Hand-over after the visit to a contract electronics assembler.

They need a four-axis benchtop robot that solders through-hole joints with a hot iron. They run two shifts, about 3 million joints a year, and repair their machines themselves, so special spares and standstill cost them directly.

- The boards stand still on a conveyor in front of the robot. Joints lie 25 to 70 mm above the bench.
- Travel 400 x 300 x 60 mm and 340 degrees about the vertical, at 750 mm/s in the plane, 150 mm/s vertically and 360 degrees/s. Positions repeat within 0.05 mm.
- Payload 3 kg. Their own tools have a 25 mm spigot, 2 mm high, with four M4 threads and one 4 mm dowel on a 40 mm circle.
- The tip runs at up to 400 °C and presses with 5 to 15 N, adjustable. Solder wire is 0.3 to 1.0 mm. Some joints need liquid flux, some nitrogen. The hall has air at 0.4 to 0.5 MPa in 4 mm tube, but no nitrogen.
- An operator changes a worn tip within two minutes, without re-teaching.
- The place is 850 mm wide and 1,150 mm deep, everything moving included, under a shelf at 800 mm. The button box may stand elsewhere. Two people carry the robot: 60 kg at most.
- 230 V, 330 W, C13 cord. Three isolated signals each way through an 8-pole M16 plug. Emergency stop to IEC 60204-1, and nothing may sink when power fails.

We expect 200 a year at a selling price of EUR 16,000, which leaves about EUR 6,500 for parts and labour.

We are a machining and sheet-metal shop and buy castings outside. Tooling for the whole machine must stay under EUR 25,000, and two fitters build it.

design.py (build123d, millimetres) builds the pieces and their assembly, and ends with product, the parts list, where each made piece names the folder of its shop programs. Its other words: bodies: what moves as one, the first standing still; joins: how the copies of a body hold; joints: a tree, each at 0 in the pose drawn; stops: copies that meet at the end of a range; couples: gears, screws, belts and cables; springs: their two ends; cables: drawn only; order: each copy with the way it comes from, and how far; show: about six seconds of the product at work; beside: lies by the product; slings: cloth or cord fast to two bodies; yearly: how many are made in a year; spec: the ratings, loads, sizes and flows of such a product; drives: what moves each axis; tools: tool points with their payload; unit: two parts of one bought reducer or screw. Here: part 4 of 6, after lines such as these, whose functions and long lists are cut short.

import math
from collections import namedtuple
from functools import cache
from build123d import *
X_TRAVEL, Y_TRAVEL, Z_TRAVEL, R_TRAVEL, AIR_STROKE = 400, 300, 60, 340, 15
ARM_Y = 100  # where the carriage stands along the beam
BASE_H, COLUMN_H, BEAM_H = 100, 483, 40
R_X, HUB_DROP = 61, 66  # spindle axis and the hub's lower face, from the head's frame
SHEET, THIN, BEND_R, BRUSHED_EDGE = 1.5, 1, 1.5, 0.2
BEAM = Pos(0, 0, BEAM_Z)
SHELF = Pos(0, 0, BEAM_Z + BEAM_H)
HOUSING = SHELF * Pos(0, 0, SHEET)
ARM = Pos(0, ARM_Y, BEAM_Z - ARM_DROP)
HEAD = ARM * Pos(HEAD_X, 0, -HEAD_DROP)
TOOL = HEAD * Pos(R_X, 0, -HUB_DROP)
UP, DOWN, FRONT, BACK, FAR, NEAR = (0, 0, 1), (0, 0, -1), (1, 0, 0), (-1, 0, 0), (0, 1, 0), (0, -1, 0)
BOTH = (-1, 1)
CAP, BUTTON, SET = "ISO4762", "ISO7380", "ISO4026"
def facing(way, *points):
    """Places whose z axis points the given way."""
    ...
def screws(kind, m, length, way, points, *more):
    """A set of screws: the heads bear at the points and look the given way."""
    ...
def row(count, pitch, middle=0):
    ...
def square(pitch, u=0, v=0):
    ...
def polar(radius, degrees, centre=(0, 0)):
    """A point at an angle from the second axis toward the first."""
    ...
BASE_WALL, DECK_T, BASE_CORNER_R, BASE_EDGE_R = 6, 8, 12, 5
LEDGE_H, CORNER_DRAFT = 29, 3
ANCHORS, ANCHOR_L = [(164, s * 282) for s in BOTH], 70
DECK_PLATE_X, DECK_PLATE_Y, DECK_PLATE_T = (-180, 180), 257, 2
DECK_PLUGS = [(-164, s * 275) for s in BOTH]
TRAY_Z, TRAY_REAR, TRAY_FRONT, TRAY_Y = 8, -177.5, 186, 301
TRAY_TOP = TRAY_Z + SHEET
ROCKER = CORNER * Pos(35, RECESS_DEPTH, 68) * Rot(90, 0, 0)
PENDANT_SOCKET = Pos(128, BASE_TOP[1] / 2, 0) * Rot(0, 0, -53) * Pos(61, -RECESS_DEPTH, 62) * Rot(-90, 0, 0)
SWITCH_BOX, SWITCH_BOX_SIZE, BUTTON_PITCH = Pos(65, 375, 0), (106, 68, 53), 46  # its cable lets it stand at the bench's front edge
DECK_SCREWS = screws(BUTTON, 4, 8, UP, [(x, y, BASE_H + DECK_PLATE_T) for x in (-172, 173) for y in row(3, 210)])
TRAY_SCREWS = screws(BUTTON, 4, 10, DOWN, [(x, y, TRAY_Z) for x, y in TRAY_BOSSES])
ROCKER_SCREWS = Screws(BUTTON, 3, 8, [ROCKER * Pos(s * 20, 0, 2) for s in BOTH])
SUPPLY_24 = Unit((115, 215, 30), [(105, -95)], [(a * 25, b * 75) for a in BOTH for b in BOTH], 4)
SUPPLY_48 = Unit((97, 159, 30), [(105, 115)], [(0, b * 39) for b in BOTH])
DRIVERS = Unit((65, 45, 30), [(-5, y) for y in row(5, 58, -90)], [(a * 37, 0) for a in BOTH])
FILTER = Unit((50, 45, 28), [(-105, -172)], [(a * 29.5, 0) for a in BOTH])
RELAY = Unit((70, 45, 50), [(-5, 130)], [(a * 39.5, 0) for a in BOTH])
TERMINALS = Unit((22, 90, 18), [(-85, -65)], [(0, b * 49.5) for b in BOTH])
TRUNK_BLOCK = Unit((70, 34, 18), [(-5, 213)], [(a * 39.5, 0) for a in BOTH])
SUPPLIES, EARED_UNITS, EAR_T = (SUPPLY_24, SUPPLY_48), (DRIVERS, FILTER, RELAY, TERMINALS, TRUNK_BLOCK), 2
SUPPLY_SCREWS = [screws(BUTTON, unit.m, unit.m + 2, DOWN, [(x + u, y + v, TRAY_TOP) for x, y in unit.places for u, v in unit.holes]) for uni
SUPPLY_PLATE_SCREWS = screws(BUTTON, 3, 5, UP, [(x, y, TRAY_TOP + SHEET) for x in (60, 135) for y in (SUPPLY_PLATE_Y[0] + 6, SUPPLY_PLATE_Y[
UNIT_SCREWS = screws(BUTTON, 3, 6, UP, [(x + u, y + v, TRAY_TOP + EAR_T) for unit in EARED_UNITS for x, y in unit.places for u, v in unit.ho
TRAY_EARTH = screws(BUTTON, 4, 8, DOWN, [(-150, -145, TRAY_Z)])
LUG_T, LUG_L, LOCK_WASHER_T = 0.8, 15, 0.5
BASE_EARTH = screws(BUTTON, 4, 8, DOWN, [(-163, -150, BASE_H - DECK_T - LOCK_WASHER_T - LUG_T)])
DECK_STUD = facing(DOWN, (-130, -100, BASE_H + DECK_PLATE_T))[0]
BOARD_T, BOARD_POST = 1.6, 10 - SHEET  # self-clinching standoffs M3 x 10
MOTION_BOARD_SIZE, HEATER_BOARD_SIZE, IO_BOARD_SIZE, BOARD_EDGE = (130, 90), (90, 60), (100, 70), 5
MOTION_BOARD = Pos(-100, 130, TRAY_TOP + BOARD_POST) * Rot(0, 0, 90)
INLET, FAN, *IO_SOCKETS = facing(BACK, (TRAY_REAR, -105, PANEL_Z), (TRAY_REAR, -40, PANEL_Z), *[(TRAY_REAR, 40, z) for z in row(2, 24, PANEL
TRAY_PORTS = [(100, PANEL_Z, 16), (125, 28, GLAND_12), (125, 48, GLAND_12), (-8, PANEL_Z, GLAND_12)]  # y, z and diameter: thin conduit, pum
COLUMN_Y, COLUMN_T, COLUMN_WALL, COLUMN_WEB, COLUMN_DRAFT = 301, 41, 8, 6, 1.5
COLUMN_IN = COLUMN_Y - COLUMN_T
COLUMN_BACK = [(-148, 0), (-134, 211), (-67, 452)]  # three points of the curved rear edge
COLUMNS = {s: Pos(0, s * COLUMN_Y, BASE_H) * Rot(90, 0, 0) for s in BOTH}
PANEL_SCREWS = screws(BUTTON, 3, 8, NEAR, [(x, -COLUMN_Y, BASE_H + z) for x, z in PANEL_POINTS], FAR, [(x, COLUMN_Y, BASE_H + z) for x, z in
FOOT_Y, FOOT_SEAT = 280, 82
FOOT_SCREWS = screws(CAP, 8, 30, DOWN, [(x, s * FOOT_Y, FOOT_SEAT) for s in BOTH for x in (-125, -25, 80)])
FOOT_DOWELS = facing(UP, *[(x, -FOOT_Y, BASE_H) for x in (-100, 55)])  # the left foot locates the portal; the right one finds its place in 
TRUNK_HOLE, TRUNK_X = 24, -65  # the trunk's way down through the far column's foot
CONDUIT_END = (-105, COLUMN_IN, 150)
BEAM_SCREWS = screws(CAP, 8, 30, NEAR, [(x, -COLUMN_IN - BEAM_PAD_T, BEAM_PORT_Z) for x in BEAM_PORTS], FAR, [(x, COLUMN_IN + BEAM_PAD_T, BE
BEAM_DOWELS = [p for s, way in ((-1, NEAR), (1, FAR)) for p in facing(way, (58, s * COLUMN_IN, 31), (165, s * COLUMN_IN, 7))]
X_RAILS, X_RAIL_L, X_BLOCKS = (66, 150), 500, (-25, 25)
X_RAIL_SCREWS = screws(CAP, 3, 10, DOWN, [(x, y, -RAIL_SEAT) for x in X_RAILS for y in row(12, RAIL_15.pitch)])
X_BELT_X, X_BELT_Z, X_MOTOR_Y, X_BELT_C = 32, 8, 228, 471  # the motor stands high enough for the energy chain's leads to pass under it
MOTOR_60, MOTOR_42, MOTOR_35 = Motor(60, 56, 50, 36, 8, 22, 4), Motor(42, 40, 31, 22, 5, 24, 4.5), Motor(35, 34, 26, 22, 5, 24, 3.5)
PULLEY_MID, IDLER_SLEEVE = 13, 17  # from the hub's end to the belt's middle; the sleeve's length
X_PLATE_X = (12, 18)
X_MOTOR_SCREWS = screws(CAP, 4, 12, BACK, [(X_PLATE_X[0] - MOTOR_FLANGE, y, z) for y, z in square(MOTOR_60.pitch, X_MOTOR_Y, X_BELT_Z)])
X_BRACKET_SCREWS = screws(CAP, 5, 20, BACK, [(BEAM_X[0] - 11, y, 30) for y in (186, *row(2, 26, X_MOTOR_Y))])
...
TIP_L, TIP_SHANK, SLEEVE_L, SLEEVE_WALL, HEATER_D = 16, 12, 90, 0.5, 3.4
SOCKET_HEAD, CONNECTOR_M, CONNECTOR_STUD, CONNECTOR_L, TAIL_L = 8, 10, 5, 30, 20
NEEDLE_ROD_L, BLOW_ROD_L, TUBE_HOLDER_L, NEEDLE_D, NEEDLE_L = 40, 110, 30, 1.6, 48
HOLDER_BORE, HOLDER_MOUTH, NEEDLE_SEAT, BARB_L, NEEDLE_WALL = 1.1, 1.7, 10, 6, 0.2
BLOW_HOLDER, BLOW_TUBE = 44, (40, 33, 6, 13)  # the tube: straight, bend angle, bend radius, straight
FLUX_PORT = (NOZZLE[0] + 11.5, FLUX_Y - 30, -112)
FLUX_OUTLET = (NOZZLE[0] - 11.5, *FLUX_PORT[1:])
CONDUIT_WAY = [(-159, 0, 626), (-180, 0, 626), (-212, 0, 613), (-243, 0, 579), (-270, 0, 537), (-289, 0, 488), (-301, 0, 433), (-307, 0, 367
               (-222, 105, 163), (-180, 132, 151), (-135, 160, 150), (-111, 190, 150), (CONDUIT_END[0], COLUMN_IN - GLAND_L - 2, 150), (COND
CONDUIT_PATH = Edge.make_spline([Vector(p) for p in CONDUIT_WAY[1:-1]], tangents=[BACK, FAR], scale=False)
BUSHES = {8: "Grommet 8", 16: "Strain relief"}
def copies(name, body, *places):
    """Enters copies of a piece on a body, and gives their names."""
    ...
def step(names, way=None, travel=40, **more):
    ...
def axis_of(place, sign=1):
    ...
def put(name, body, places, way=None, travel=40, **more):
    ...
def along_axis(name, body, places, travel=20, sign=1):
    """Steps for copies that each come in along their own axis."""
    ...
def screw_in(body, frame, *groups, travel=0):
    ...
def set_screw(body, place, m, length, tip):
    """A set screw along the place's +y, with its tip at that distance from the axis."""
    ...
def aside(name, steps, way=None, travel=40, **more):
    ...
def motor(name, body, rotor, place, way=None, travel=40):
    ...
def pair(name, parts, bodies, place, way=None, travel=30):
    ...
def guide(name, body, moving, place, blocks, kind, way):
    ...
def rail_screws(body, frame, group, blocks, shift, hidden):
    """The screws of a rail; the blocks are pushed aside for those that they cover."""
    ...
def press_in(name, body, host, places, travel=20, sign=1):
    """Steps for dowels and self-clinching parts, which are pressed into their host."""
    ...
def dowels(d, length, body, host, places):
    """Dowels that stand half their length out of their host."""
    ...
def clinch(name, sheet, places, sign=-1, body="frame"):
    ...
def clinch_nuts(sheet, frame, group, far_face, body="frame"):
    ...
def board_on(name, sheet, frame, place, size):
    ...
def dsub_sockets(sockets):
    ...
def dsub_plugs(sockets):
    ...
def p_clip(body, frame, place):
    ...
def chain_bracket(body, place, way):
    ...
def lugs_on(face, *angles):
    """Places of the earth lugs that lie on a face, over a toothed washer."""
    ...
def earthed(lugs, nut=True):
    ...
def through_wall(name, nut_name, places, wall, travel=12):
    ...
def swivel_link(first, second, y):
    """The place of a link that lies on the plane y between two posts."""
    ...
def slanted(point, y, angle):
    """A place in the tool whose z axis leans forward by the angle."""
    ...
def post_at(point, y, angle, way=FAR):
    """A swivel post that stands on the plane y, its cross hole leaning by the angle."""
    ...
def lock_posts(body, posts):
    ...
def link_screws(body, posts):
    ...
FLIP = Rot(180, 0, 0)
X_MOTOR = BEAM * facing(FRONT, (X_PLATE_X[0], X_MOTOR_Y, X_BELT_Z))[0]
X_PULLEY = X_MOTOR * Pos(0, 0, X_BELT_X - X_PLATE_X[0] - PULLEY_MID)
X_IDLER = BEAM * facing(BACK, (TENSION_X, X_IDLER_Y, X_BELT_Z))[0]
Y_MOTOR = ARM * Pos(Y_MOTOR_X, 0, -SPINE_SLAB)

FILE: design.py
Y_PULLEY = ARM * Pos(Y_MOTOR_X, 0, Y_BELT_Z - PULLEY_MID)
Y_IDLER = ARM * Pos(Y_IDLER_X, 0, -TROUGH[1])
Z_MOTOR = HEAD * Pos(*Z_AXIS, Z_MOTOR_Z) * FLIP
Z_SCREW = HEAD * Pos(*Z_AXIS, Z_BEARING_Z)
Z_KNOB = HEAD * Pos(*Z_AXIS, HEAD_H + 4) * Rot(0, 0, 180)
R_AXIS = HEAD * Pos(R_X, 0, 0)
R_DRIVE = HEAD * Pos(*R_MOTOR, R_PLATE_Z[1]) * FLIP
R_SMALL = HEAD * Pos(*R_MOTOR, R_BELT_Z + PULLEY_MID) * FLIP
R_BELT_PLACE = R_AXIS * Pos(0, 0, R_BELT_Z) * Rot(0, 0, math.degrees(math.atan2(R_MOTOR[1], R_MOTOR[0] - R_X)))
FEED_MOTOR = TOOL * facing(NEAR, (FEED_AXIS[0], FEEDER_Y[0] + 6, FEED_AXIS[1]))[0]
FEED_ROLLER = FEED_MOTOR * Pos(0, 0, 7)
PINCH_ROLLER = TOOL * facing(NEAR, (PINCH[0], LEVER_Y[0] - 0.5, PINCH[1]))[0]
PIVOT = TOOL * facing(NEAR, (LEVER_PIVOT[0], FEEDER_Y[0], LEVER_PIVOT[1]))[0]
JAM_AXLE = TOOL * facing(NEAR, (JAM_DISC[0], FEEDER_Y[0] - SHEET - 5.35, JAM_DISC[1]))[0]
OUTLET = TOOL * facing(FRONT, (41.5, WIRE_Y, WIRE_Z))[0]
IRON = TOOL * Pos(TIP[0], 0, TIP[1])
GLANDS = [HOUSING * facing(BACK, CONDUIT_START)[0], facing(NEAR, CONDUIT_END)[0]]
NEEDLE_POSTS = [post_at(NEEDLE_ROD_POST, -POST_CROSS, 0), post_at(NEEDLE_POST, -POST_CROSS, NEEDLE_ANGLE)]
BLOW_POSTS = [post_at(BLOW_ROD_POST, BLOW_Y - POST_CROSS, ROD_ANGLE), post_at(BLOW_POST, BLOW_Y - POST_CROSS, BLOW_ANGLE)]
ROD_POST = post_at(ARC_POST, -ARC_Y - ROD_SPACER, ROD_ANGLE, NEAR)
NEEDLE, BLOW = slanted(NEEDLE_END, 0, NEEDLE_ANGLE), slanted(BLOW_END, BLOW_Y, BLOW_ANGLE)
NOZZLE_ROD = slanted(polar(ARC_R + 8 - BLOW_ROD_L, ROD_ANGLE, TIP), BLOW_Y, ROD_ANGLE)
STRAPS = [Plane(CONDUIT_PATH @ t, Vector(FAR).cross(CONDUIT_PATH % t), CONDUIT_PATH % t).location for t in (0.33, 0.68)]
TRAY_LUGS = lugs_on(Pos(TRAY_EARTH.places[0].position) * Pos(0, 0, SHEET), 110, 20)
BASE_LUGS = lugs_on(BASE_EARTH.places[0] * Pos(0, 0, -LOCK_WASHER_T - LUG_T), -90)
DECK_LUGS = lugs_on(DECK_STUD * Pos(0, 0, DECK_PLATE_T), -30)
SIDE_LUGS = lugs_on(SIDE_BOX * SIDE_EARTH.places[0] * Pos(0, 0, -SHEET) * FLIP, -90, 90)
COVER_LUGS = lugs_on(SIDE_BOX * SIDE_COVER_STUD * Pos(0, 0, SHEET), 180)
HOUSING_LUGS = lugs_on(HOUSING * Pos(HOUSING_EARTH.places[0].position) * Pos(0, 0, SHEET), -90, 90)
AIR_BRANCH = SIDE_BOX * facing(FRONT, (8 - SIDE_WALL, *SIDE_FITTINGS[2]))[0]
TIE_LINE = HOUSING * Pos(0, -HOUSING_Y, 42.5)
COLUMN_EDGE = Edge.make_three_point_arc(*[Vector(*p) for p in COLUMN_BACK])
COLUMN_TIE = COLUMNS[-1] * Plane(COLUMN_EDGE @ 0.88, UP, (COLUMN_EDGE % 0.88).rotate(Axis.Z, 90)).location * Rot(0, -COLUMN_DRAFT, 0) * Pos(-COLUMN_T / 2, 0, 0)
TIE_MOUNTS = [TIE_LINE * facing(NEAR, (x, 0, 0))[0] * Rot(0, 0, 90) for x in (-128, -100.5)] + [COLUMN_TIE]

PORTAL_STEPS = [
    put("Beam", "frame", BEAM),
    *[guide("X rail", "frame", "carriage", BEAM * Pos(x, 0, 0) * Rot(0, 0, 90) * FLIP, [ARM_Y + y for y in X_BLOCKS], "X block", DOWN) for x in X_RAILS],
    *rail_screws("frame", BEAM, X_RAIL_SCREWS, [f"X block-{k}" for k in range(1, 5)], [0, -150, 0], (7, 8, 9, 19, 20, 21)),
    put("Home sensor", "frame", BEAM * Pos(*X_SENSOR) * FLIP, DOWN), *screw_in("frame", BEAM, X_SENSOR_SCREWS),
    put("X motor bracket", "frame", BEAM, BACK), *screw_in("frame", BEAM, X_BRACKET_SCREWS),
    *aside("X drive", [motor("Axis motor", "frame", "X rotor", X_MOTOR), put("Drive pulley", "X rotor", X_PULLEY, FRONT), *set_screw("X rotor", X_PULLEY * Pos(0, 0, 3.5), 3, 4, 3.5)], BACK),
    *screw_in("frame", BEAM, X_MOTOR_SCREWS),
    put("Tension plate", "frame", BEAM, BACK), *screw_in("frame", BEAM, TENSION_SCREWS),
    pair("Idler", ("sleeve", "wheel"), ("frame", "X idler"), X_IDLER, BACK), *screw_in("frame", BEAM, X_IDLER_SCREW),
    put("X belt", "frame", X_MOTOR * Pos(0, 0, X_BELT_X - X_PLATE_X[0]) * Rot(0, 0, 180), in_place="threaded"),
    *aside("X saddle", [put("X saddle", "carriage", ARM), put("Home flag", "carriage", ARM * X_FLAG, UP), *screw_in("carriage", ARM, flag_screws(X_FLAG)), *chain_bracket("carriage", ARM * CHAIN_MOVING, DOWN)], DOWN),
    *screw_in("carriage", ARM, X_BLOCK_SCREWS),
    put("X belt holder", "carriage", ARM, BACK), put("X clamp plate", "carriage", ARM * Pos(X_BELT_X, X_CLAMP_Y, X_CLAMP_SCREWS.places[0].position.Z), BACK), *screw_in("carriage", ARM, X_CLAMP_SCREWS),
    *dowels(6, 16, "frame", "Beam", [BEAM * p for p in BEAM_DOWELS]),
    put("Left column", "frame", COLUMNS[-1], NEAR), put("Right column", "frame", COLUMNS[1], FAR), *screw_in("frame", BEAM, BEAM_SCREWS),
    *along_axis("Buffer", "frame", [BEAM * facing(way, (X_BUFFER[0], -way[1] * COLUMN_IN, X_BUFFER[1]))[0] for way in (FAR, NEAR)], 10),
    put("Conduit gland", "frame", GLANDS[1], NEAR), put("Gland nut", "frame", GLANDS[1] * Pos(0, 0, -COLUMN_WEB) * FLIP, FAR),
]

TRAY_STEPS = [
    put("Tray", "frame", Location()),
    *clinch_nuts("Tray", Location(), UNIT_SCREWS, EAR_T + SHEET), *clinch_nuts("Tray", Location(), SUPPLY_PLATE_SCREWS, 2 * SHEET), *clinch_nuts("Tray", Location(), INLET_SCREWS, 3 + SHEET),
    *aside("supplies", [put("Supply plate", "frame", Location()), *[put(name, "frame", Pos(*unit.places[0], TRAY_TOP + SHEET), UP) for name, unit in zip(("Supply 24 V", "Supply 48 V"), SUPPLIES)],
                        *screw_in("frame", Location(), *SUPPLY_SCREWS)], UP),
    *[put(name, "frame", Pos(*place, TRAY_TOP), UP) for name, place in zip(["Axis driver"] * 2 + ["Motor driver"] * 2 + ["Feed driver", "Mains filter", "Safety relay", "Terminal strip", "Trunk terminals"], [p for unit in EARED_UNITS for p in unit.places])],
    *screw_in("frame", Location(), SUPPLY_PLATE_SCREWS, UNIT_SCREWS, TRAY_EARTH), *earthed(TRAY_LUGS), *dsub_sockets(IO_SOCKETS),
    put("Strain relief", "frame", facing(BACK, (TRAY_REAR, *TRAY_PORTS[0][:2])), BACK, 10),
    *through_wall("Cable gland", "Gland nut M12", facing(BACK, *[(TRAY_REAR, y, z) for y, z, _ in TRAY_PORTS[1:]]), SHEET),
    put("Mains inlet", "frame", INLET, BACK), put("Fan", "frame", FAN * Pos(0, 0, -SHEET), UP), *screw_in("frame", Location(), INLET_SCREWS, FAN_SCREWS),
    *board_on("Motion board", "Tray", Location(), MOTION_BOARD, MOTION_BOARD_SIZE),
]

Z_DRIVE_STEPS = [
    step(copies("Ball screw", "Z rotor", Z_SCREW) + copies("Ball nut", "slide", HEAD * Pos(*Z_AXIS, NUT_Z)), UP, 90),
    put("Z home flag", "slide", HEAD, FAR), *screw_in("slide", HEAD, NUT_SCREWS, travel=30),
    *aside("Z bearing", [put("Z bracket", "arm", HEAD), pair("Screw bearing", ("outer", "inner"), ("arm", "Z rotor"), Z_SCREW, DOWN), put("Bearing retainer", "arm", HEAD, DOWN),
                         *screw_in("arm", HEAD, RETAINER_SCREWS), put("Z top buffer", "arm", Z_SCREW * Pos(0, 0, -RETAINER_T - Z_BUFFER_H), DOWN)], UP, 50),
    put("Screw lock nut", "Z rotor", Z_SCREW * Pos(0, 0, Z_BEARING[2]), UP, 55), put("Coupling", "Z rotor", Z_SCREW * Pos(0, 0, Z_COUPLING) * Rot(0, 0, 180), UP, 45),
    step(motor("Z motor", "arm", "Z rotor", Z_MOTOR)["put"] + copies("Z brake", "arm", HEAD * Pos(*Z_AXIS, Z_MOTOR_Z + MOTOR_42.length)), UP), *screw_in("arm", HEAD, Z_MOTOR_SCREWS),
    *[s for z in (3.5, 20.5) for s in set_screw("Z rotor", Z_SCREW * Pos(0, 0, Z_COUPLING + z) * Rot(0, 0, 180), 3, 5, 2)],
]

SPINDLE_STEPS = [
    put("Spindle housing", "slide", HEAD),
    pair("Spindle bearing", ("outer", "inner"), ("slide", "tool"), R_AXIS * Pos(0, 0, R_BEARING_Z[0]), UP, 75),
    put("Spindle", "tool", R_AXIS, DOWN, 110),
    put("Outer spacer", "slide", R_AXIS * Pos(0, 0, R_BEARING_Z[0] + R_BEARING[2]), UP, 95), put("Inner spacer", "tool", R_AXIS * Pos(0, 0, R_BEARING_Z[0] + R_BEARING[2]), UP, 95),
    pair("Spindle bearing", ("outer", "inner"), ("slide", "tool"), R_AXIS * Pos(0, 0, R_BEARING_Z[1]), UP, 45),
    put("Nut plate", "slide", HEAD, UP), *screw_in("slide", HEAD, NUT_PLATE_SCREW),
    put("Stop pin", "slide", R_AXIS * Pos(0, STOP_PIN_R, QUILL_Z[0] - 6), DOWN, 15),
    *Z_DRIVE_STEPS,
    *dowels(4, 12, "slide", "Spindle housing", [HEAD * p for p in SLIDE_DOWELS]), put("Z slide", "slide", HEAD, BACK), *screw_in("slide", HEAD, SLIDE_SCREWS),
    put("R pulley", "tool", R_AXIS * Pos(0, 0, QUILL_Z[1]), UP), put("Home vane", "tool", R_AXIS * Pos(0, 0, VANE_Z), UP, 15), put("Spindle lock nut", "tool", R_AXIS * Pos(0, 0, VANE_Z + THIN), UP, 15),
    *set_screw("tool", R_AXIS * Pos(0, 0, R_BELT_Z), 4, 8, R_BEARING[0] / 2 - 1),
]

Y_CLAMP_STEPS = [
    put("Y belt holder", "carriage", ARM, UP), put("Y clamp plate", "carriage", ARM * facing(NEAR, (Y_CLAMP_X, Y_CLAMP_SCREWS.places[0].position.Y, 0))[0], UP), *screw_in("carriage", ARM, Y_CLAMP_SCREWS),
]

ARM_STEPS = [
    put("Spine", "arm", ARM),
    *aside("Y drive", [motor("Axis motor", "arm", "Y rotor", Y_MOTOR), put("Drive pulley", "Y rotor", Y_PULLEY, UP), *set_screw("Y rotor", Y_PULLEY * Pos(0, 0, 3.5), 3, 4, 3.5)], DOWN, 60),
    *screw_in("arm", ARM, Y_MOTOR_SCREWS),
    pair("Idler", ("sleeve", "wheel"), ("arm", "Y idler"), Y_IDLER, UP), *screw_in("arm", ARM, Y_IDLER_SCREW),
    put("Washer M5", "arm", Y_IDLER * Pos(0, 0, TROUGH[1] - SPINE_SLAB) * FLIP, DOWN), put("Nut M5", "arm", Y_IDLER * Pos(0, 0, TROUGH[1] - SPINE_SLAB - 1) * FLIP, DOWN),
    put("Y belt", "arm", ARM * Pos(Y_MOTOR_X, 0, Y_BELT_Z), in_place="threaded"),
    *Y_CLAMP_STEPS,
    *[guide("Y rail", "arm", "carriage", ARM * Pos(sum(Y_RAIL_X) / 2, y, 0), [x - sum(Y_RAIL_X) / 2 for x in Y_BLOCKS], "Y block", UP) for y in Y_RAILS],
    *rail_screws("arm", ARM, Y_RAIL_SCREWS, [f"Y block-{k}" for k in range(1, 5)] + [name for s in Y_CLAMP_STEPS for name in s["put"]], [-200, 0, 0], (7, 8, 9, 10, 18, 19, 20, 21)),
    *aside("end stop", [put("End stop", "arm", ARM), put("End buffer", "arm", ARM * facing(FRONT, (SPINE_X[0], 0, END_BUFFER_Z))[0], FRONT, 10)], BACK),
    put("Arm junction", "arm", ARM * Pos(*JUNCTION), DOWN), *screw_in("arm", ARM, END_STOP_SCREWS, JUNCTION_SCREWS), *p_clip("arm", ARM, SPINE_CLIP),
    *aside("Y saddle", [put("Y saddle", "carriage", ARM), *dowels(6, 16, "carriage", "Y saddle", [ARM * p for p in SADDLE_DOWELS]),
                        *press_in("Striker", "carriage", "Y saddle", [ARM * STRIKER * Pos(0, 0, -STRIKER_L - 1)], 30, -1),
                        put("Cable duct", "carriage", ARM, DOWN), *screw_in("carriage", ARM, DUCT_SCREWS)], UP, 60),
    put("Home flag", "carriage", ARM * Y_FLAG, UP), *screw_in("carriage", ARM, Y_BLOCK_SCREWS, Y_HOLDER_SCREWS, flag_screws(Y_FLAG)),
    *dowels(4, 12, "arm", "Spine", [ARM * p for p in SPINE_DOWELS]),
    *aside("head frame", [put("Head plate", "arm", HEAD), put("End buffer", "arm", HEAD * facing(BACK, (0, *Y_BUFFER))[0], BACK),
                          put("Home sensor", "arm", HEAD * facing(BACK, Y_SENSOR)[0], BACK), *screw_in("arm", HEAD, Y_SENSOR_SCREWS)], FRONT),
    *screw_in("arm", HEAD, HEAD_SCREWS),
    guide("Z rail", "arm", "slide", HEAD * Pos(HEAD_PLATE_T, Z_RAIL_Y, sum(Z_RAIL_Z) / 2) * Rot(0, 90, 0), [sum(Z_RAIL_Z) / 2 - z for z in Z_BLOCKS], "Z block", FRONT),
    put("Home sensor", "arm", HEAD * facing(FRONT, Z_SENSOR)[0], FRONT), *screw_in("arm", HEAD, Z_SENSOR_SCREWS),
    *rail_screws("arm", HEAD, some(Z_RAIL_SCREWS, 0, 1, 2), ["Z block-1"], [0, 0, -Z_TRAVEL], (2,)),
    *rail_screws("arm", HEAD, some(Z_RAIL_SCREWS, 3, 4), ["Z block-1", "Z block-2"], [0, 0, -Z_TRAVEL], (0, 1)),
    *aside("spindle unit", SPINDLE_STEPS, FRONT, 80), *screw_in("slide", HEAD, Z_BLOCK_SCREWS), *screw_in("arm", HEAD, Z_BRACKET_SCREWS),
    put("Motor standoff", "slide", [HEAD * Pos(x, y, NUT_Z) for x, y in R_POSTS], path=[[0, 0, 40], [100, 0, 0]]),
    *aside("R drive", [put("R motor plate", "slide", HEAD), put("Grommet 16", "slide", HEAD * Pos(*R_CABLE_HOLE[:2], R_PLATE_Z[1]), UP, 15),
                       motor("R motor", "slide", "R rotor", R_DRIVE, UP), *screw_in("slide", HEAD, R_MOTOR_SCREWS), put("R motor pulley", "R rotor", R_SMALL, DOWN),
                       *set_screw("R rotor", R_SMALL * Pos(0, 0, 3.5), 3, 4, 2)], FAR, 60),
    *screw_in("slide", HEAD, R_PLATE_SCREWS),
    put("R belt", "slide", R_BELT_PLACE, in_place="wound"),  # endless: it lies round the large pulley first, and the motor's pulley is hooked into it
    put("Sensor nut", "slide", HEAD * Pos(*R_SENSOR, R_PLATE_Z[0] - 2.5), NEAR), put("R home sensor", "slide", HEAD * Pos(*R_SENSOR, VANE_Z + THIN + R_SENSOR_GAP), UP),
    put("Sensor nut", "slide", HEAD * Pos(*R_SENSOR, R_PLATE_Z[1]), UP, 20),
    put("Slide cover", "slide", HEAD, FRONT, 80), *screw_in("slide", HEAD, SLIDE_COVER_SCREWS),
    put("Cover frame", "arm", HEAD, DOWN, 60), put("Cover frame", "arm", HEAD * Pos(0, 0, HEAD_H) * FLIP, UP, 60), *screw_in("arm", HEAD, FRAME_SCREWS),
    put("Z low buffer", "arm", HEAD * Pos(*TOP_POINTS[1], FRAME_T), UP, 10),
]

FEEDER_STEPS = [
    put("Feeder housing", "tool", TOOL),
    motor("Feed motor", "tool", "feed roller", FEED_MOTOR, FAR, 70), *screw_in("tool", TOOL, FEED_MOTOR_SCREWS),
    *dowels(4, 10, "tool", "Feeder housing", [TOOL * p for p in FLANGE_DOWEL]), put("Hub", "tool", TOOL, UP), *screw_in("tool", TOOL, FLANGE_SCREWS),
    put("Stop pin", "tool", TOOL * Pos(0, -STOP_PIN_R, HUB_H - 6), UP, 15),
    *[put(name, "tool", TOOL * p, BACK, 15) for name, p in zip(("Iron plug", "Feeder plug"), facing(BACK, *HUB_SOCKETS))],
    *aside("ports", [put("Port plate", "tool", TOOL), put("Hub union", "tool", [TOOL * p for p in facing(FRONT, *HUB_FITTINGS)], FRONT, 15)], FRONT, 20), *screw_in("tool", TOOL, PORT_PLATE_SCREWS),
    put("Feed roller", "feed roller", FEED_ROLLER, NEAR), *set_screw("feed roller", FEED_ROLLER * Pos(0, 0, 13.5), 3, 5, 2),
    *aside("inlet", [put("Inlet guide", "tool", TOOL), put("Lever pin", "tool", TOOL * Pos(*LEVER_SPRING, LEVER_SEAT - LEVER_PIN[2]), UP, 15),
                     put("Lever spring", "tool", TOOL * Pos(*LEVER_SPRING, LEVER_SEAT), UP, 15)], NEAR),
    put("Feeder guard", "tool", TOOL, NEAR), *aside("sensor tray", [put("Sensor tray", "tool", TOOL), *clinch_nuts("Sensor tray", TOOL, JAM_SCREWS, 2.5 + SHEET, "tool")], NEAR),
    *screw_in("tool", TOOL, INLET_SCREW, THUMB_SCREW, GUARD_SCREWS, SENSOR_TRAY_SCREWS),
    step(copies("Jam sensor", "tool", TOOL * Pos(0, FEEDER_Y[0] - SHEET, 0)) + copies("Jam disc", "jam disc", JAM_AXLE), NEAR),
    *screw_in("tool", TOOL, JAM_SCREWS),
    put("Pivot shim", "tool", PIVOT, NEAR),
    *aside("pinch lever", [put("Pinch lever", "pinch lever", TOOL),
                           pair("Pinch roller", ("outer", "inner"), ("pinch roller", "pinch lever"), PINCH_ROLLER, NEAR),
                           *screw_in("pinch lever", PINCH_ROLLER, screws(CAP, 5, 10, UP, [(0, 0, 5)]))], NEAR),
    put("Pivot screw", "tool", PIVOT, NEAR, 20),
    *aside("outlet", [put("Outlet guide", "tool", TOOL), put("Outlet nipple", "tool", OUTLET, FRONT), put("Tube adaptor", "tool", OUTLET * Pos(0, 0, 2), FRONT),
                      *screw_in("tool", OUTLET, screws(CAP, 3, 8, FAR, [(0, 10.5, ADAPTOR_LOCK)]))], NEAR),
    *screw_in("tool", TOOL, OUTLET_SCREWS),
    put("Spool bracket", "tool", TOOL * SPOOL, BACK), *screw_in("tool", TOOL * SPOOL, SPOOL_SCREWS),
    put("Spool post", "tool", TOOL * SPOOL * Pos(*SPOOL_POST, 0), axis_of(SPOOL)), *screw_in("tool", TOOL * SPOOL, screws(CAP, 5, 12, DOWN, [(*SPOOL_POST, -SPOOL_T)])),
]

IRON_STEPS = [
    put("Angle arc", "tool", TOOL, DOWN), *screw_in("tool", TOOL, ARC_SCREWS),
    put("Iron mount", "tool", TOOL, FAR), *screw_in("tool", TOOL, IRON_MOUNT_SCREWS),
    *aside("iron slide", [pair("Air slide", ("body", "table"), ("tool", "iron"), TOOL * IRON_SLIDE),
                          put("Push-in elbow", "tool", [TOOL * IRON_SLIDE * p for p in facing(FRONT, *[(AIR_SLIDE[0], 0, z) for z in AIR_PORTS])], FRONT, 15)], NEAR),
    *screw_in("tool", TOOL * IRON_SLIDE, AIR_SLIDE_SCREWS),
    put("Iron holder", "iron", TOOL, BACK),
    *screw_in("iron", TOOL * IRON_SLIDE, IRON_HOLDER_SCREWS),
    *aside("iron unit", [put("Iron socket", "iron", TOOL * Pos(TIP[0], 0, IRON_HOLDER_Z[1])), put("Cartridge connector", "iron", TOOL * Pos(TIP[0], 0, IRON_HOLDER_Z[1] + SOCKET_HEAD), UP),
    *aside("cartridge", [put("Iron sleeve", "iron", IRON * Pos(0, 0, TIP_L)), put("Iron tip", "iron", IRON, DOWN, 20), put("Iron ferrule", "iron", TOOL * Pos(TIP[0], 0, IRON_HOLDER_Z[1] - SOCKET_L), UP, 70),
                         put("Heater", "iron", IRON * Pos(0, 0, TIP_L + SLEEVE_L), UP, 100)], DOWN, 90)], BACK),
    put("Iron cap", "iron", TOOL, BACK), *screw_in("iron", TOOL, IRON_CAP_SCREWS),
    *screw_in("iron", TOOL, screws(CAP, 4, 10, BACK, [(TIP[0] - FERRULE_D / 2 - 10, 0, IRON_CLAMP_Z)])),
    put("Needle rod", "iron", slanted((NEEDLE_ROD_POST[0], NEEDLE_ROD_POST[1] - 5), 0, 0), DOWN),
    *set_screw("iron", TOOL * Pos(NEEDLE_ROD_POST[0], 0, NEEDLE_FOOT_Z), 3, 6, ROD_D / 2),
    *aside("needle link", [put("Swivel link", "iron", swivel_link(NEEDLE_ROD_POST, NEEDLE_POST, -POST_CROSS)), put("Swivel post", "iron", NEEDLE_POSTS, FAR), *link_screws("iron", NEEDLE_POSTS)], DOWN, 20),
    *aside("needle", [put("Tube holder", "iron", NEEDLE * Pos(0, 0, NEEDLE_L - NEEDLE_SEAT)), put("Wire needle", "iron", NEEDLE, axis_of(NEEDLE, -1))], axis_of(NEEDLE), 60),
    *lock_posts("iron", NEEDLE_POSTS),
    put("Rod spacer", "tool", ROD_POST * Pos(0, 0, -ROD_SPACER), NEAR),
    *aside("nozzle arm", [
        put("Swivel link", "tool", swivel_link(BLOW_ROD_POST, BLOW_POST, BLOW_Y - POST_CROSS)), put("Swivel post", "tool", BLOW_POSTS, FAR), *link_screws("tool", BLOW_POSTS),
        *aside("nitrogen nozzle", [put("Tube holder", "tool", BLOW * Pos(0, 0, BLOW_HOLDER)), put("Nitrogen nozzle", "tool", BLOW * Pos(0, 0, BLOW_HOLDER + NEEDLE_SEAT), axis_of(BLOW, -1))], axis_of(BLOW, -1), 45),
        put("Nozzle rod", "tool", NOZZLE_ROD, axis_of(NOZZLE_ROD), 40), put("Swivel post", "tool", ROD_POST, axis_of(NOZZLE_ROD), 20), *lock_posts("tool", [ROD_POST, *BLOW_POSTS])], NEAR),
    *screw_in("tool", TOOL, screws(CAP, 3, 25, FAR, [(ARC_POST[0], ARC_Y, ARC_POST[1])])),
    put("Flux mount", "tool", TOOL, NEAR), *screw_in("tool", TOOL, FLUX_MOUNT_SCREWS),
    *aside("flux slide", [pair("Air slide", ("body", "table"), ("tool", "flux"), TOOL * FLUX_SLIDE), put("Nozzle adaptor", "flux", TOOL, FRONT), *screw_in("flux", TOOL * FLUX_SLIDE, ADAPTOR_SCREWS)], NEAR),
    *screw_in("tool", TOOL * FLUX_SLIDE * FLIP, AIR_SLIDE_SCREWS),
    put("Push-in elbow", "tool", [TOOL * FLUX_SLIDE * p * Rot(0, 0, 180) for p in facing(FRONT, *[(AIR_SLIDE[0], 0, z) for z in AIR_PORTS])], BACK, 15),
    *aside("flux nozzle", [put("Nozzle plate", "flux", TOOL), put("Flux nozzle", "flux", TOOL * Pos(*NOZZLE, TIP[1] - 6), DOWN, 70), *screw_in("flux", TOOL, NOZZLE_SCREWS)], NEAR),
    *screw_in("flux", TOOL, NOZZLE_PLATE_SCREWS), put("Flux check valve", "flux", TOOL * facing(FRONT, FLUX_PORT)[0], FRONT, 10), put("Hose barb", "flux", TOOL * facing(BACK, FLUX_OUTLET)[0], BACK, 10),
]

HOUSING_STEPS = [
    put("Housing chassis", "frame", HOUSING), *clinch("Board standoff", "Housing chassis", [HOUSING * p * Pos(0, 0, -SHEET) for p in METER_FEET]),
    *clinch_nuts("Housing chassis", HOUSING, SHELL_SCREWS, THIN + SHEET), *screw_in("frame", HOUSING, HOUSING_EARTH), *earthed(HOUSING_LUGS),
    put("Nitrogen generator", "frame", HOUSING * Pos(*GENERATOR.places[0], FLOOR_Z), UP, 170), put("Regulator", "frame", HOUSING * REGULATOR_AT, BACK), *screw_in("frame", HOUSING, REGULATOR_SCREWS),
    put("Flow meter", "frame", HOUSING * METER, BACK), put("Temperature display", "frame", HOUSING * DISPLAY, BACK), *screw_in("frame", HOUSING, METER_SCREWS, travel=30),
    *screw_in("frame", HOUSING, FLOOR_SCREWS),
    *board_on("Heater board", "Housing chassis", HOUSING, HEATER_BOARD, HEATER_BOARD_SIZE),
    *through_wall("Conduit gland", "Gland nut", GLANDS[:1], SHEET),
    *[put(BUSHES[d], "frame", HOUSING * facing(BACK, (CONDUIT_START[0], y, z))[0], BACK, 10) for y, z, d in REAR_PORTS],
]

PUMP_STEPS = [
    put("Pump foot", "frame", [PUMP * Pos(x, y, -7.5) for x, y in PUMP_FEET], UP),
    *aside("pump chassis", [put("Pump chassis", "frame", PUMP), *clinch_nuts("Pump chassis", PUMP, PUMP_COVER_SCREWS, THIN + SHEET)], UP, 90), *screw_in("frame", PUMP, PUMP_FOOT_SCREWS),
    put("Pump head", "frame", PUMP * facing(FRONT, (PUMP_WALL, 0, PUMP_AXIS_Z))[0], FRONT, 80), *screw_in("frame", PUMP, PUMP_HEAD_SCREWS),
    *[s for name, (y, z) in zip(("Pump signal plug", "Pump cord grip", "Pump switch"), PUMP_PORTS) for s in through_wall(name, "Panel nut M12", [PUMP * facing(BACK, (-PUMP_WALL, y, z))[0]], SHEET)],
    put("Pump cover", "frame", PUMP, UP, 90), *screw_in("frame", PUMP, PUMP_COVER_SCREWS),
]

SIDE_BOX_STEPS = [
    *aside("side box", [put("Side box chassis", "frame", SIDE_BOX), *clinch("Post stud", "Side box chassis", [SIDE_BOX * p for p in SIDE_STUDS]),
                        *clinch_nuts("Side box chassis", SIDE_BOX, SIDE_INLET_SCREWS, 3 + SHEET), *board_on("IO board", "Side box chassis", SIDE_BOX, IO_BOARD, IO_BOARD_SIZE),
                        put("IO supply", "frame", [SIDE_BOX * Pos(x, -SHEET, z) * Rot(90, 0, 0) for x, z in IO_SUPPLY.places], NEAR, 80), *screw_in("frame", SIDE_BOX, IO_SUPPLY_SCREWS)], NEAR),
    *screw_in("frame", SIDE_BOX, SIDE_BOX_SCREWS),
    put("Cover standoff", "frame", [SIDE_BOX * p for p in facing(NEAR, *[(x, -SHEET, z) for x, z in SIDE_POSTS])], NEAR, 10),
    *through_wall("Air bulkhead", "Panel nut M10", [SIDE_BOX * p for p in facing(BACK, *[(-SIDE_WALL, y, z) for y, z in SIDE_FITTINGS])], SHEET), put("Air branch", "frame", AIR_BRANCH, FRONT, 12),
    put("Mains inlet", "frame", SIDE_BOX * SIDE_INLET, BACK), *screw_in("frame", SIDE_BOX, SIDE_INLET_SCREWS, SIDE_EARTH), *earthed(SIDE_LUGS),
    put("Mains plug", "frame", SIDE_BOX * SIDE_INLET, BACK),
    *through_wall("Equipment socket", "Panel nut M16", [SIDE_BOX * EQUIPMENT_SOCKET], SHEET, 20),
    *dsub_sockets([SIDE_BOX * p for p in SIDE_SOCKETS]), *dsub_plugs([SIDE_BOX * p for p in SIDE_SOCKETS]),
    *aside("side cover", [put("Side box cover", "frame", SIDE_BOX), *clinch("Earth stud", "Side box cover", [SIDE_BOX * SIDE_COVER_STUD]), *earthed(COVER_LUGS)], NEAR, 80),
    *screw_in("frame", SIDE_BOX, SIDE_COVER_SCREWS),
]

ORDER = [
    put("Base", "frame", Location()),
    put("Power switch", "frame", ROCKER, axis_of(ROCKER)), *screw_in("frame", Location(), ROCKER_SCREWS),
    *earthed(BASE_LUGS, nut=False), *screw_in("frame", Location(), BASE_EARTH),
    put("Anchor stud", "frame", [Pos(x, y, ANCHOR_L) for x, y in ANCHORS], DOWN, 75), put("Anchor washer", "frame", [Pos(x, y, LEDGE_H) for x, y in ANCHORS], UP, 45),
    put("Nut M6", "frame", [Pos(x, y, LEDGE_H + 2) for x, y in ANCHORS], UP, 45),
    *dowels(6, 16, "frame", "Base", FOOT_DOWELS),
    *aside("portal", PORTAL_STEPS, UP), *screw_in("frame", Location(), FOOT_SCREWS),
    *through_wall("Pendant socket", "Panel nut M16", [PENDANT_SOCKET], BASE_WALL, 20),
    *aside("electrics", TRAY_STEPS, DOWN, 80), *screw_in("frame", Location(), TRAY_SCREWS), *dsub_plugs(IO_SOCKETS),
    *aside("deck", [put("Deck plate", "frame", Pos(0, 0, BASE_H)), *clinch("Earth stud", "Deck plate", [DECK_STUD]), *earthed(DECK_LUGS)], path=[[0, 0, 12], [400, 0, 0]]),
    *screw_in("frame", Location(), DECK_SCREWS), put("Deck plug", "frame", [Pos(x, y, BASE_H) for x, y in DECK_PLUGS], UP, 10),
    *aside("arm", ARM_STEPS, path=[[0, 0, -40], [480, 0, 0]]), *screw_in("carriage", ARM, SADDLE_SCREWS, travel=90),
    *along_axis("Arm standoff", "arm", [ARM * p * Pos(0, 0, -THIN - ARM_POST_L) for p in ARM_COVER_SCREWS.places], 10),
    put("Arm end cap", "arm", ARM, BACK), *screw_in("arm", ARM, END_CAP_SCREWS),
    put("Left arm lid", "arm", ARM, NEAR), put("Right arm lid", "arm", ARM, FAR), put("Arm cover", "arm", ARM, DOWN, 100), *screw_in("arm", ARM, ARM_COVER_SCREWS),
    put("Head cover", "arm", HEAD, FRONT, 110), put("Head top", "arm", HEAD, UP), *screw_in("arm", HEAD, HEAD_COVER_SCREWS, TOP_SCREWS),

    put("Z knob", "Z rotor", Z_KNOB, UP), *set_screw("Z rotor", Z_KNOB * Pos(0, 0, 15), 3, 8, 2),
    *aside("tool", FEEDER_STEPS + IRON_STEPS, DOWN, 30), *[s for angle in HUB_SETS for s in set_screw("tool", TOOL * Pos(0, 0, HUB_SET_Z) * Rot(0, 0, angle), 6, 16, R_BEARING[0] / 2 - 1)],
    put("Shelf", "frame", SHELF, UP), *screw_in("frame", SHELF, SHELF_SCREWS),
    *aside("X guard", [put("X guard", "frame", SHELF), *clinch_nuts("X guard", SHELF, X_GUARD_SCREWS, 2 * SHEET),
                       *clinch("Chain standoff", "X guard", [SHELF * CHAIN_FIXED * p * Pos(0, 0, -CHAIN_FOOT[2] - CHAIN_POST - SHEET) for p in CHAIN_SCREWS.places]),
                       *chain_bracket("frame", SHELF * CHAIN_FIXED, FRONT), put("Strain relief", "frame", SHELF * facing(FRONT, (GUARD_WALL, *GUARD_PORT[:2]))[0], FRONT, 10)], BACK, 330),
    *screw_in("frame", SHELF, X_GUARD_SCREWS),
    put("Energy chain", "frame", CHAIN_BEND, in_place="threaded"),  # it is fed in over the guard's floor, and its end links click onto the brackets
    step(copies("Chain tie", "carriage", ARM * CHAIN_MOVING) + copies("Chain tie", "frame", SHELF * CHAIN_FIXED), in_place="tied"),
    *aside("top housing", HOUSING_STEPS, UP, 80), *screw_in("frame", HOUSING, CHASSIS_SCREWS), put("Grommet 24", "frame", HOUSING * Pos(*LOOP_HOLE[:2], SHEET), UP, 140),
    put("Valve manifold", "frame", HOUSING * Pos(*VALVES.places[0], SHEET), UP, 120), *screw_in("frame", HOUSING, VALVE_SCREWS),
    *PUMP_STEPS,
    *aside("shell", [put("Housing wrap", "frame", HOUSING), put("Left housing side", "frame", HOUSING, NEAR), put("Right housing side", "frame", HOUSING, FAR)], UP, 200),
    *screw_in("frame", HOUSING, SHELL_SCREWS), *along_axis("Tie mount", "frame", TIE_MOUNTS, 10),
    put("Conduit", "frame", Location(), in_place="threaded"), put("Strap", "frame", STRAPS, in_place="tied"),  # the conduit is bent by hand and pushed into its glands
    put("Column panel", "frame", COLUMNS[-1], NEAR), put("Column panel", "frame", COLUMNS[1] * Pos(0, 0, SHEET), FAR), *screw_in("frame", Location(), PANEL_SCREWS),
    *SIDE_BOX_STEPS,
    put("Cable tie", "frame", [p * Pos(0, 0, 8) * Rot(0, -90, 0) * Rot(90, 0, 0) for p in TIE_MOUNTS], in_place="tied"),
    step(copies("Switch box", "frame", SWITCH_BOX) + [c for name, x in zip(("Start button", "Stop button"), row(2, BUTTON_PITCH)) for c in copies(name, "frame", SWITCH_BOX * Pos(x, 0, SWITCH_BOX_SIZE[2]))], UP, 120),
]


# ================================================================ cables and tubes
BLACK, WHITE, BLUE, GREY, GREEN, RED, CLEAR = "black rubber", "white plastic", "#1f9ad0 plastic", "grey plastic", "#1fa868 plastic", "red plastic", "#d9d6c0 plastic"


def on(body, frame, *points):
    return [(body, (frame * Pos(*p)).position) for p in points]


def fixed(*points):
    return on("frame", Location(), *points)


def headings(way):
    legs = [b - a for (_, a), (_, b) in zip(way, way[1:])]
    return [(a + b).normalized() for a, b in zip(legs[:1] + legs, legs + legs[-1:])]


def lane(way, side, u, v):
    """A way beside another; u lies toward `side` at its start."""
    side, points = Vector(side), []
    for (body, point), heading in zip(way, headings(way)):
        side = (side - heading * side.dot(heading)).normalized()
        points.append((body, point + side * u + heading.cross(side) * v))
    return points


def cable(d, finish, *ways):
    way = [point for part in ways for point in part]
    return {"d": d, "finish": finish, "through": [[body, [round(c, 1) for c in point], [round(c, 3) for c in heading]] for (body, point), heading in zip(way, headings(way))]}


def twin(*ways):
    """A red and a black lead side by side."""
    way = [point for part in ways for point in part]
    return [cable(1.2, finish, lane(way, (0.6, 0.7, 0.4), u, 0)) for finish, u in ((RED, 0.6), (BLACK, -0.6))]


def hop(start, end, height):
    """A lead in the base: up from one terminal, across, and down to another."""
    a, b = Vector(start), Vector(end)
    across = Vector(b.X - a.X, b.Y - a.Y).normalized() * min(16, math.dist(start[:2], end[:2]) / 2.5)
    return fixed(start, start[:2] + (height - 16,), (a.X + across.X, a.Y + across.Y, height), (b.X - across.X, b.Y - across.Y, height), end[:2] + (height - 16,), end)


def terminal(unit, along=0, copy=0):
    (x, y), (_, width, height) = unit.places[copy], unit.size
    return x + along, y + width / 2 - 6, TRAY_TOP + SHEET * (unit in SUPPLIES) + 0.6 * height


def strip(k):
    return TERMINALS.places[0][0], row(8, 9.5, TERMINALS.places[0][1] - 6)[k], TRAY_TOP + TERMINALS.size[2]


def lug(place):
    """The way out of an earth lug."""
    return on("frame", place, (LUG_L - 2, 0, 2.2), (LUG_L + 7, 0, 4))


def header(x, y):
    return tuple((MOTION_BOARD * Pos(x, y, BOARD_T)).position)


DRIVER_HEADERS = [(x, -36) for x in row(5, 19)]
POWER_HEADER, TRUNK_HEADER, X_HEADER, HEAT_HEADER, IO_HEADERS = (57, -20), (57, 12), (40, 36), (17, 36), ((-10, 36), (-36, 36))
FAN_HEADER, PENDANT_HEADER, STOP_HEADER = (-57, 22), (-57, 2), (-57, -20)
SUPPLY_HEADER, HEATER_HEADER, VALVE_HEADER, DISPLAY_HEADER, FLOW_HEADER, EARTH_HEADER, PRESSURE_HEADER = (28, -20), (-8, -20), (0, 22), (-28, 22), (-28, 0), (-39, -6), (-18, -3)
IO_POWER_HEADER, IO_SIGNAL_HEADERS, EQUIPMENT_HEADER = (42, 0), [(-42, y) for y in row(2, 26)], (10, -28)
TRUNK = fixed((TRUNK_X, FOOT_Y - 16, 76), (TRUNK_X, FOOT_Y + 1, 94), (TRUNK_X, FOOT_Y + 1, 122), (TRUNK_X - 10, 287, 143), (-93, 288, 150), (CONDUIT_END[0], 274, 150), *reversed(CONDUIT_WAY)) + \
    on("frame", HOUSING, (-128, 0, CONDUIT_START[2]), (-45, 6, CONDUIT_START[2]), (-2, 30, 32))
# Each loop rolls between two anchors, and takes up half of its axis' stroke: X in the energy chain, from tie to tie; Y inside the arm's cover, from the duct to a clip
Y_LOOP_X, Y_LOOP_R = -52, 30


def through_clip(body, place, way=1):
    return on(body, place * Pos(CLIP_RING), *[(way * s * CLIP_W / 2, 0, 0) for s in BOTH])


TO_CHAIN = on("frame", SHELF, *[(LOOP_HOLE[0], LOOP_HOLE[1] - 3.5, z) for z in (9, -4)], (13, 34.5, -16.5))
X_LOOP = on("frame", SHELF, (8, 21, -20), (5, 6, -16)) + on("frame", SHELF * CHAIN_FIXED, (0, CHAIN_TIE_Y, 0), (0, 0, 0)) + \
    on("frame", CHAIN_BEND, (0, CHAIN_PITCH / 2, CHAIN_R), *[(0, *polar(CHAIN_R, a)) for a in range(0, -181, -30)], (0, CHAIN_PITCH / 2, -CHAIN_R)) + \
    on("carriage", ARM * CHAIN_MOVING, (0, -CHAIN_PITCH / 2, 0), (0, 0, 0), (0.2, CHAIN_TIE_Y, 0), (5, 16, -0.3), (17, 22, 0.5), (27, 20.5, 3), (35, 18, 4.5))
GROOVE_Z = X_SADDLE_Z + CABLE_WAY[1] / 2
SADDLE_WAY = on("carriage", ARM, (53, 0, GROOVE_Z), (70, 0, GROOVE_Z), (88, 0, GROOVE_Z), *[(*polar(20, a, (DUCT_X - 20, 20)), GROOVE_Z) for a in (180, 150, 120, 90)],
                (DUCT_X, 28, 30.5), (DUCT_X, 33.5, 24), (DUCT_X, DUCT_Y[0], Y_SADDLE_Z), (DUCT_X, 41.5, 6), (DUCT_X, DUCT_Y[1], -3),
                *[(x, DUCT_Y[1], z) for x, z in (polar(DUCT_R, a, (DUCT_X - DUCT_R, 0)) for a in (125, 150, 180))], (DUCT_X - DUCT_R - 6, DUCT_Y[1], -DUCT_R))
Y_LOOP = on("carriage", ARM, (DUCT_X - DUCT_R - 26, 44.5, -DUCT_R), (DUCT_X - DUCT_R - 40, 44.5, -DUCT_R)) + \
    on("arm", ARM, (Y_LOOP_X + 25, 44.5, -DUCT_R), *[(x, y, z) for a, y in zip(range(0, -181, -45), (44.5, 44.5, 44.5, 44, 41)) for x, z in [polar(Y_LOOP_R, a, (Y_LOOP_X, -DUCT_R - Y_LOOP_R))]], (-33, 33, -72), (-18, 24.5, -58)) + \
    through_clip("arm", ARM * SPINE_CLIP)
TO_HEAD = on("arm", ARM, (118, 16, -54), (152, 19, -37), (180, 19, -32)) + \
    on("arm", HEAD, (10, *HEAD_CABLE_HOLE[:2]), (16.5, 29, 26), (17, 39, 40), (17, 39, 60), (17, 39, 100), (17, 39, 130))
TO_SPINDLE = on("arm", HEAD, (22, 37, 156), (44, 30, 176)) + on("slide", HEAD, (68, 12, 166), (66, -3, 135), (62, -3, 100), (R_X + 0.6, -2, 87)) + on("tool", HEAD, (R_X, 0, 60), (R_X, 0, -34))
LANES = [(u, v) for u in row(4, 4.3) for v in row(2, 4.5)]  # eight lines lie flat in the chain and the saddle's groove, and round in the grommet and the sleeve
BUNDLE = [(0, 0) if k is None else polar(4.7, 360 * k / 7) for k in (5, 6, 4, 0, 3, None, 2, 1)]
ROUND = [(0, 0), *[polar(3.8, a) for a in range(0, 360, 72)]]  # six lines in the spindle's bore


def trunk(k):
    return lane(TRUNK, FRONT, *square(5.4)[k])


def chain(k):
    return lane(TO_CHAIN, FRONT, *BUNDLE[k]) + lane(X_LOOP, FRONT, *LANES[k]) + lane(SADDLE_WAY, NEAR, *LANES[k]) + lane(Y_LOOP, DOWN, *BUNDLE[k])


def to_x_motor(u):
    return on("frame", SHELF, *[(LOOP_HOLE[0] + u, y, z) for y, z in ((LOOP_HOLE[1] + 7.5, 9), (LOOP_HOLE[1] + 7.5, -4), (LOOP_HOLE[1] + 22, -19), (130, -20))],
              (GUARD_WALL + 12, GUARD_PORT[0] - 2 + u, GUARD_PORT[1]), (GUARD_WALL - 6, GUARD_PORT[0] + u, GUARD_PORT[1]))


def spindle_lane(k):
    return lane(TO_HEAD + TO_SPINDLE, FAR, *ROUND[k])


def junction(x, y):
    """The way down out of the arm's junction block."""
    return on("arm", ARM * Pos(*JUNCTION), (x, y, -18), (x, y, -28))


def head_lane(angle):
    return lane(TO_HEAD[:4], FAR, *polar(8, angle)) + on("arm", HEAD, (20, 33, 28), *[(13 + angle % 144 / 9, 47 if angle < 144 else 31 - angle / 72 * 0.5, z) for z in (44, 70, 125)])


def in_tool(*points):
    return on("tool", TOOL, *points)


def tie_round(place, d):
    """A small tie round loose tubes on the tool."""
    return cable(1.4, BLACK, on("tool", TOOL * place, *[(*polar(d / 2 + 0.7, a), 0) for a in range(0, 361, 45)]))


def riser(start, height, *points):
    return fixed(start, start[:2] + (height,), *points)


def from_side_box(y, z, out):
    return on("frame", SIDE_BOX, (-SIDE_WALL - out, y, z), (-SIDE_WALL - out - 14, y, z))


def into_tray(k, *points):
    y, z, _ = TRAY_PORTS[k]
    return fixed((TRAY_REAR - 26, y, z), (TRAY_REAR - 4, y, z), (TRAY_REAR + 9, y, z), *points)


def from_housing(k, *inside):
    y, z, _ = REAR_PORTS[k]
    return on("frame", HOUSING, *inside, (HOUSING_REAR + 10, y, z), (HOUSING_REAR - 10, y, z))


def heater_header(x, y, out=16):
    return on("frame", HOUSING * HEATER_BOARD, (x, y, BOARD_T), (x, y, out))


def io_header(x, y):
    return on("frame", SIDE_BOX * IO_BOARD, (x, y, BOARD_T), (x, y, 18))


def valve_port(k):
    x, y = VALVES.places[0]
    return on("frame", HOUSING, (x - 17, y + row(3, 16)[k], 28), (x - 36, y + row(3, 16)[k], 31), (24, 26 + 6 * k, 30 - k))


def pump_lead(k, out):
    y, z = PUMP_PORTS[k]
    return on("frame", PUMP, (-PUMP_WALL - out, y, z), (-PUMP_WALL - out - 8, y, z))


THIN_CONDUIT = from_housing(0) + fixed((-179, -20, 585), (-221, -24, 572), (-262, -24, 539), (-290, -22, 488), (-299, -21, 433), (-292, -22, 372), (-288, -16, 314), (-279, 8, 252), (-262, 42, 196),
                                       (-246, 45, 140), (-252, 30, 75), (-249, 52, 22), (-230, 92, 28)) + into_tray(0)
CONNECTOR_TOP = IRON_HOLDER_Z[1] + SOCKET_HEAD + CONNECTOR_L
HUB_PORT_X, ELBOW_OUT = HUB_FITTINGS[0][0] + UNION_OUT, AIR_SLIDE[0] + 11
COIL = [(x, -59 - a / 130, z) for a in range(0, 900, 60) for x, z in [polar(17, a - 90, (-13, -96))]]

# Supply rails
#   mains 100 to 240 V, 4 A fuse in the inlet: inlet > power switch > filter > terminal strip > both supplies and the side box
#   earth: inlet > the tray's stud > earth bar > base, deck plate, supplies, the side box and its cover; earth bar > thin conduit > the top housing's stud > heater board > fifth core of the heater's cable > tip
#   24 V 8.8 A: motion board 0.5 A with fan and sensors, pump 0.25 A, brake 0.1 A; through the safety relay to the drivers: X and Y 3 A each, Z 1 A, R 0.5 A, feed 0.3 A
#   48 V 3.3 A: safety relay > heater board > heater 130 W, 2.7 A, whose thermocouple comes back in the same cable; the board makes 24 V for the valves, and 5 V for itself, display and flow meter
#   24 V 0.6 A in the side box: IO board, three isolated outputs and three isolated inputs between the two D-sub sockets and the equipment socket
#   5 V and 3.3 V from the motion board's converters: controller, encoders, step and direction signals
# Drives and inputs
#   X motor: driver 1 > X cable; its encoder and the X home sensor > motion board by the X signal cable
#   Y and Z motors: drivers 2 and 3 > trunk terminals > first motor trunk > arm junction; R and feed motors: drivers 4 and 5 > second motor trunk
#   Z brake: the safety relay's delayed contact and the motion board's brake output > trunk terminals > first motor trunk > arm junction > the Z motor's cable
#   Y encoder, the Y, Z and R home sensors, jam sensor and reed switches > arm junction > signal trunk > motion board; feed motor, jam sensor and reed switches take 9 of the feeder plug's 12 poles
#   pump: its start input > the second D-sub plug > the motion board's output
#   teach pendant or PC: pendant socket > motion board, RS-232; start button > motion board
# Air, 0.4 to 0.5 MPa; the heater board switches the three valves, and reads the regulator's pressure switch by a twin lead
#   side box > branch > regulator, at 0.2 MPa > first and second valve > hub unions > upper ports of the iron and flux slides: the tip presses with about 6 N; their lower ports breathe through throttles
#   side box > branch > nitrogen generator > flow meter > third valve > hub union > nitrogen nozzle
# Flux: the user's bottle on the shelf > pump > top housing > both loops > spindle > check valve > flux nozzle
CABLES = [
    # mains
    cable(4.5, BLACK, on("frame", INLET, (0, 0, -22), (0, 0, -34)), fixed((-128, -125, 62), (-60, -250, 68), (60, -250, 68)), on("frame", ROCKER, (-6, 0, -44), (-6, 0, -24))),
    cable(4.5, BLACK, on("frame", ROCKER, (6, 0, -24), (6, 0, -44)), fixed((60, -240, 74), (-50, -235, 74), (-112, -180, 66)), riser(terminal(FILTER, -12), 48)[::-1]),
    cable(4.5, BLACK, hop(terminal(FILTER, 12), strip(0), 60)),
    *[cable(4.5, BLACK, hop(strip(k), terminal(unit, 30), z)) for k, unit, z in ((1, SUPPLY_24, 70), (2, SUPPLY_48, 84))],
    cable(2.5, GREEN, on("frame", INLET, (0, -9, -22), (0, -9, -30)), fixed((-146, -114, 20)), lug(TRAY_LUGS[0])[::-1]),
    cable(2.5, GREEN, lug(TRAY_LUGS[1]), fixed((-116, -122, 32), (-98, -88, 50)), riser(strip(3), 36)[::-1]),
    cable(2.5, GREEN, riser(strip(5), 38, (-100, -62, 58), (-150, -100, 80)), lug(BASE_LUGS[0])[::-1]),
    cable(2.5, GREEN, riser(strip(6), 38, (-70, -34, 56), (-56, -56, 78), (-84, -76, 90)), lug(DECK_LUGS[0])[::-1]),
    cable(6, BLACK, from_side_box(-36, 122, 42), fixed((-226, -335, 228), (-244, -305, 223), (-232, -250, 205), (-232, -60, 110), (-240, 86, 56), (-228, 120, 49)), into_tray(2, (-156, 116, 54), (-150, 90, 62), (-130, 0, 60), (-92, -28, 58)), riser(strip(4), 44)[::-1]),
    # 24 V, stop circuit, controller and drivers
    cable(4, GREY, hop(terminal(SUPPLY_24, -10), terminal(RELAY, 24), 78)),
    cable(3.5, GREY, hop(terminal(SUPPLY_48, -20), terminal(RELAY, 28.2), 82)),
    cable(3, GREY, hop(terminal(SUPPLY_24, -25), header(*POWER_HEADER), 72)),
    cable(5, BLACK, on("frame", SWITCH_BOX, (-73, 0, 14), (-88, 0, 14)), fixed((-60, 375, 5), *[(*polar(45, a, (-130, 420)), 2.5 + (a - 180) / 70) for a in range(180, 900, 45)], (-160, 368, 10), (-205, 320, 2.5), (-218, 220, 2.5),
          (-224, 70, 2.5), (-238, 12, 8), (-240, -10, 24), (-224, -9, 37)), into_tray(3, (-150, 2, 52), (-70, 86, 74), (0, 134, 74)), riser(terminal(RELAY, 14), 58)[::-1]),
    cable(4, GREY, on("frame", PENDANT_SOCKET, (0, 0, -16), (0, 0, -32)), fixed((90, 215, 72), (30, 178, 84), (-50, 100, 84), (-92, 76, 62)), riser(header(*PENDANT_HEADER), 42)[::-1]),
    cable(2.5, GREY, hop(terminal(RELAY, 19), terminal(TRUNK_BLOCK), 76)),
    cable(2.5, GREY, hop(terminal(RELAY, -28), header(*STOP_HEADER), 80)),
    *[cable(3, GREY, hop(terminal(RELAY, 4 - 6 * k), terminal(DRIVERS, -6 * k, k), 88 - 3.5 * k)) for k in range(5)],
    *[cable(2.5, GREY, hop(header(*DRIVER_HEADERS[k]), terminal(DRIVERS, -26, k), 50 + 3 * k)) for k in range(5)],
    *[cable(3.5, BLACK, hop(terminal(DRIVERS, 24, k), terminal(TRUNK_BLOCK, 33 - 6 * k), 66 + 4 * k)) for k in range(1, 5)],
    *twin(riser(header(*FAN_HEADER), 40, (-128, 40, 50), (-156, -12, 50), (-166, -24, 52))),
    *[cable(4, GREY, on("frame", socket, (0, 0, -9), (0, 0, -20)), fixed((-146, 75, 52 + 8 * k)), riser(header(*IO_HEADERS[k]), 38 + 8 * k)[::-1]) for k, socket in enumerate(IO_SOCKETS)],
    # through the far column, the conduit, the housing and both loops
    cable(4.5, BLACK, riser(terminal(DRIVERS, 24), 50, (34, -160, 66), (38, 200, 70), (-30, 240, 70)), trunk(0), to_x_motor(2.3), on("frame", BEAM, (-30, 169, 17), (-36, 184, 10), (-36, X_MOTOR_Y - 30, X_BELT_Z))),
    cable(4.5, GREY, riser(header(*X_HEADER), 46, (-115, 205, 66), (-80, 238, 68)), trunk(1), to_x_motor(-2.3), on("frame", BEAM, (-40, 163, 17), (-54, 186, 10), (-54, X_MOTOR_Y - 22, X_BELT_Z))),
    cable(2.5, GREY, on("frame", BEAM, (-54, X_MOTOR_Y - 21, X_BELT_Z + 7), (-52, 178, 19), (-36, 162, 23), (GUARD_WALL - 6, GUARD_PORT[0], 23.5), (GUARD_WALL + 12, GUARD_PORT[0], 24), (28, 140, 30), (33, 60, 30), (33, -20, 30), (27, -150, 28), (24, -240, 26), (30, -257, 16), (50, -257, -2.5), (96, -256, -2.5), (108, -248, -2.5), (108, X_SENSOR[1] - 3.5, -2.5))),
    cable(SLEEVE, BLACK, Y_LOOP),
    *[cable(4.5, BLACK, riser(terminal(TRUNK_BLOCK, along), 48), trunk(k), chain(k + 2), junction(x, 0)[::-1]) for k, along, x in ((2, -12, -28), (3, -24, -20))],
    cable(4.5, GREY, riser(header(*TRUNK_HEADER), 46, (-95, 220, 62)), lane(TRUNK, FRONT, 0, 7.4), chain(3), junction(-28, 10)[::-1]),
    cable(4, WHITE, heater_header(*HEATER_HEADER), on("frame", HOUSING, (-95, 30, 52), (-6, 38, 42)), chain(2), junction(-20, 10)[::-1]),
    # the thin conduit: 48 V, 24 V and control for the heater board and the valves
    cable(12, BLACK, THIN_CONDUIT),
    cable(5, GREY, heater_header(*SUPPLY_HEADER, 22), on("frame", HOUSING, (-108, 22, 4), (-112, -8, -2), (-120, -18, -4)), lane(THIN_CONDUIT, FAR, 0, 1.5), hop(terminal(RELAY, 9), (-150, 100, 60), 86)[3::-1]),
    cable(2.5, GREY, heater_header(SUPPLY_HEADER[0] + 4, SUPPLY_HEADER[1], 22), on("frame", HOUSING, (-108, 20, -1), (-112, -8, -7), (-120, -18, -8)), lane(THIN_CONDUIT, FAR, 0, -2.5),
          riser(header(*HEAT_HEADER), 40, (-148, 122, 48))[::-1]),
    cable(2.5, GREEN, riser(strip(7), 38, (-100, -14, 56), (-144, 70, 70), (-156, 97, 46)), lane(THIN_CONDUIT, FAR, 3, -1.5)[::-1], on("frame", HOUSING, (-122, -24, -12), (-120, -38, -40), (-124, -34, -53)), lug(HOUSING_LUGS[0])[::-1]),
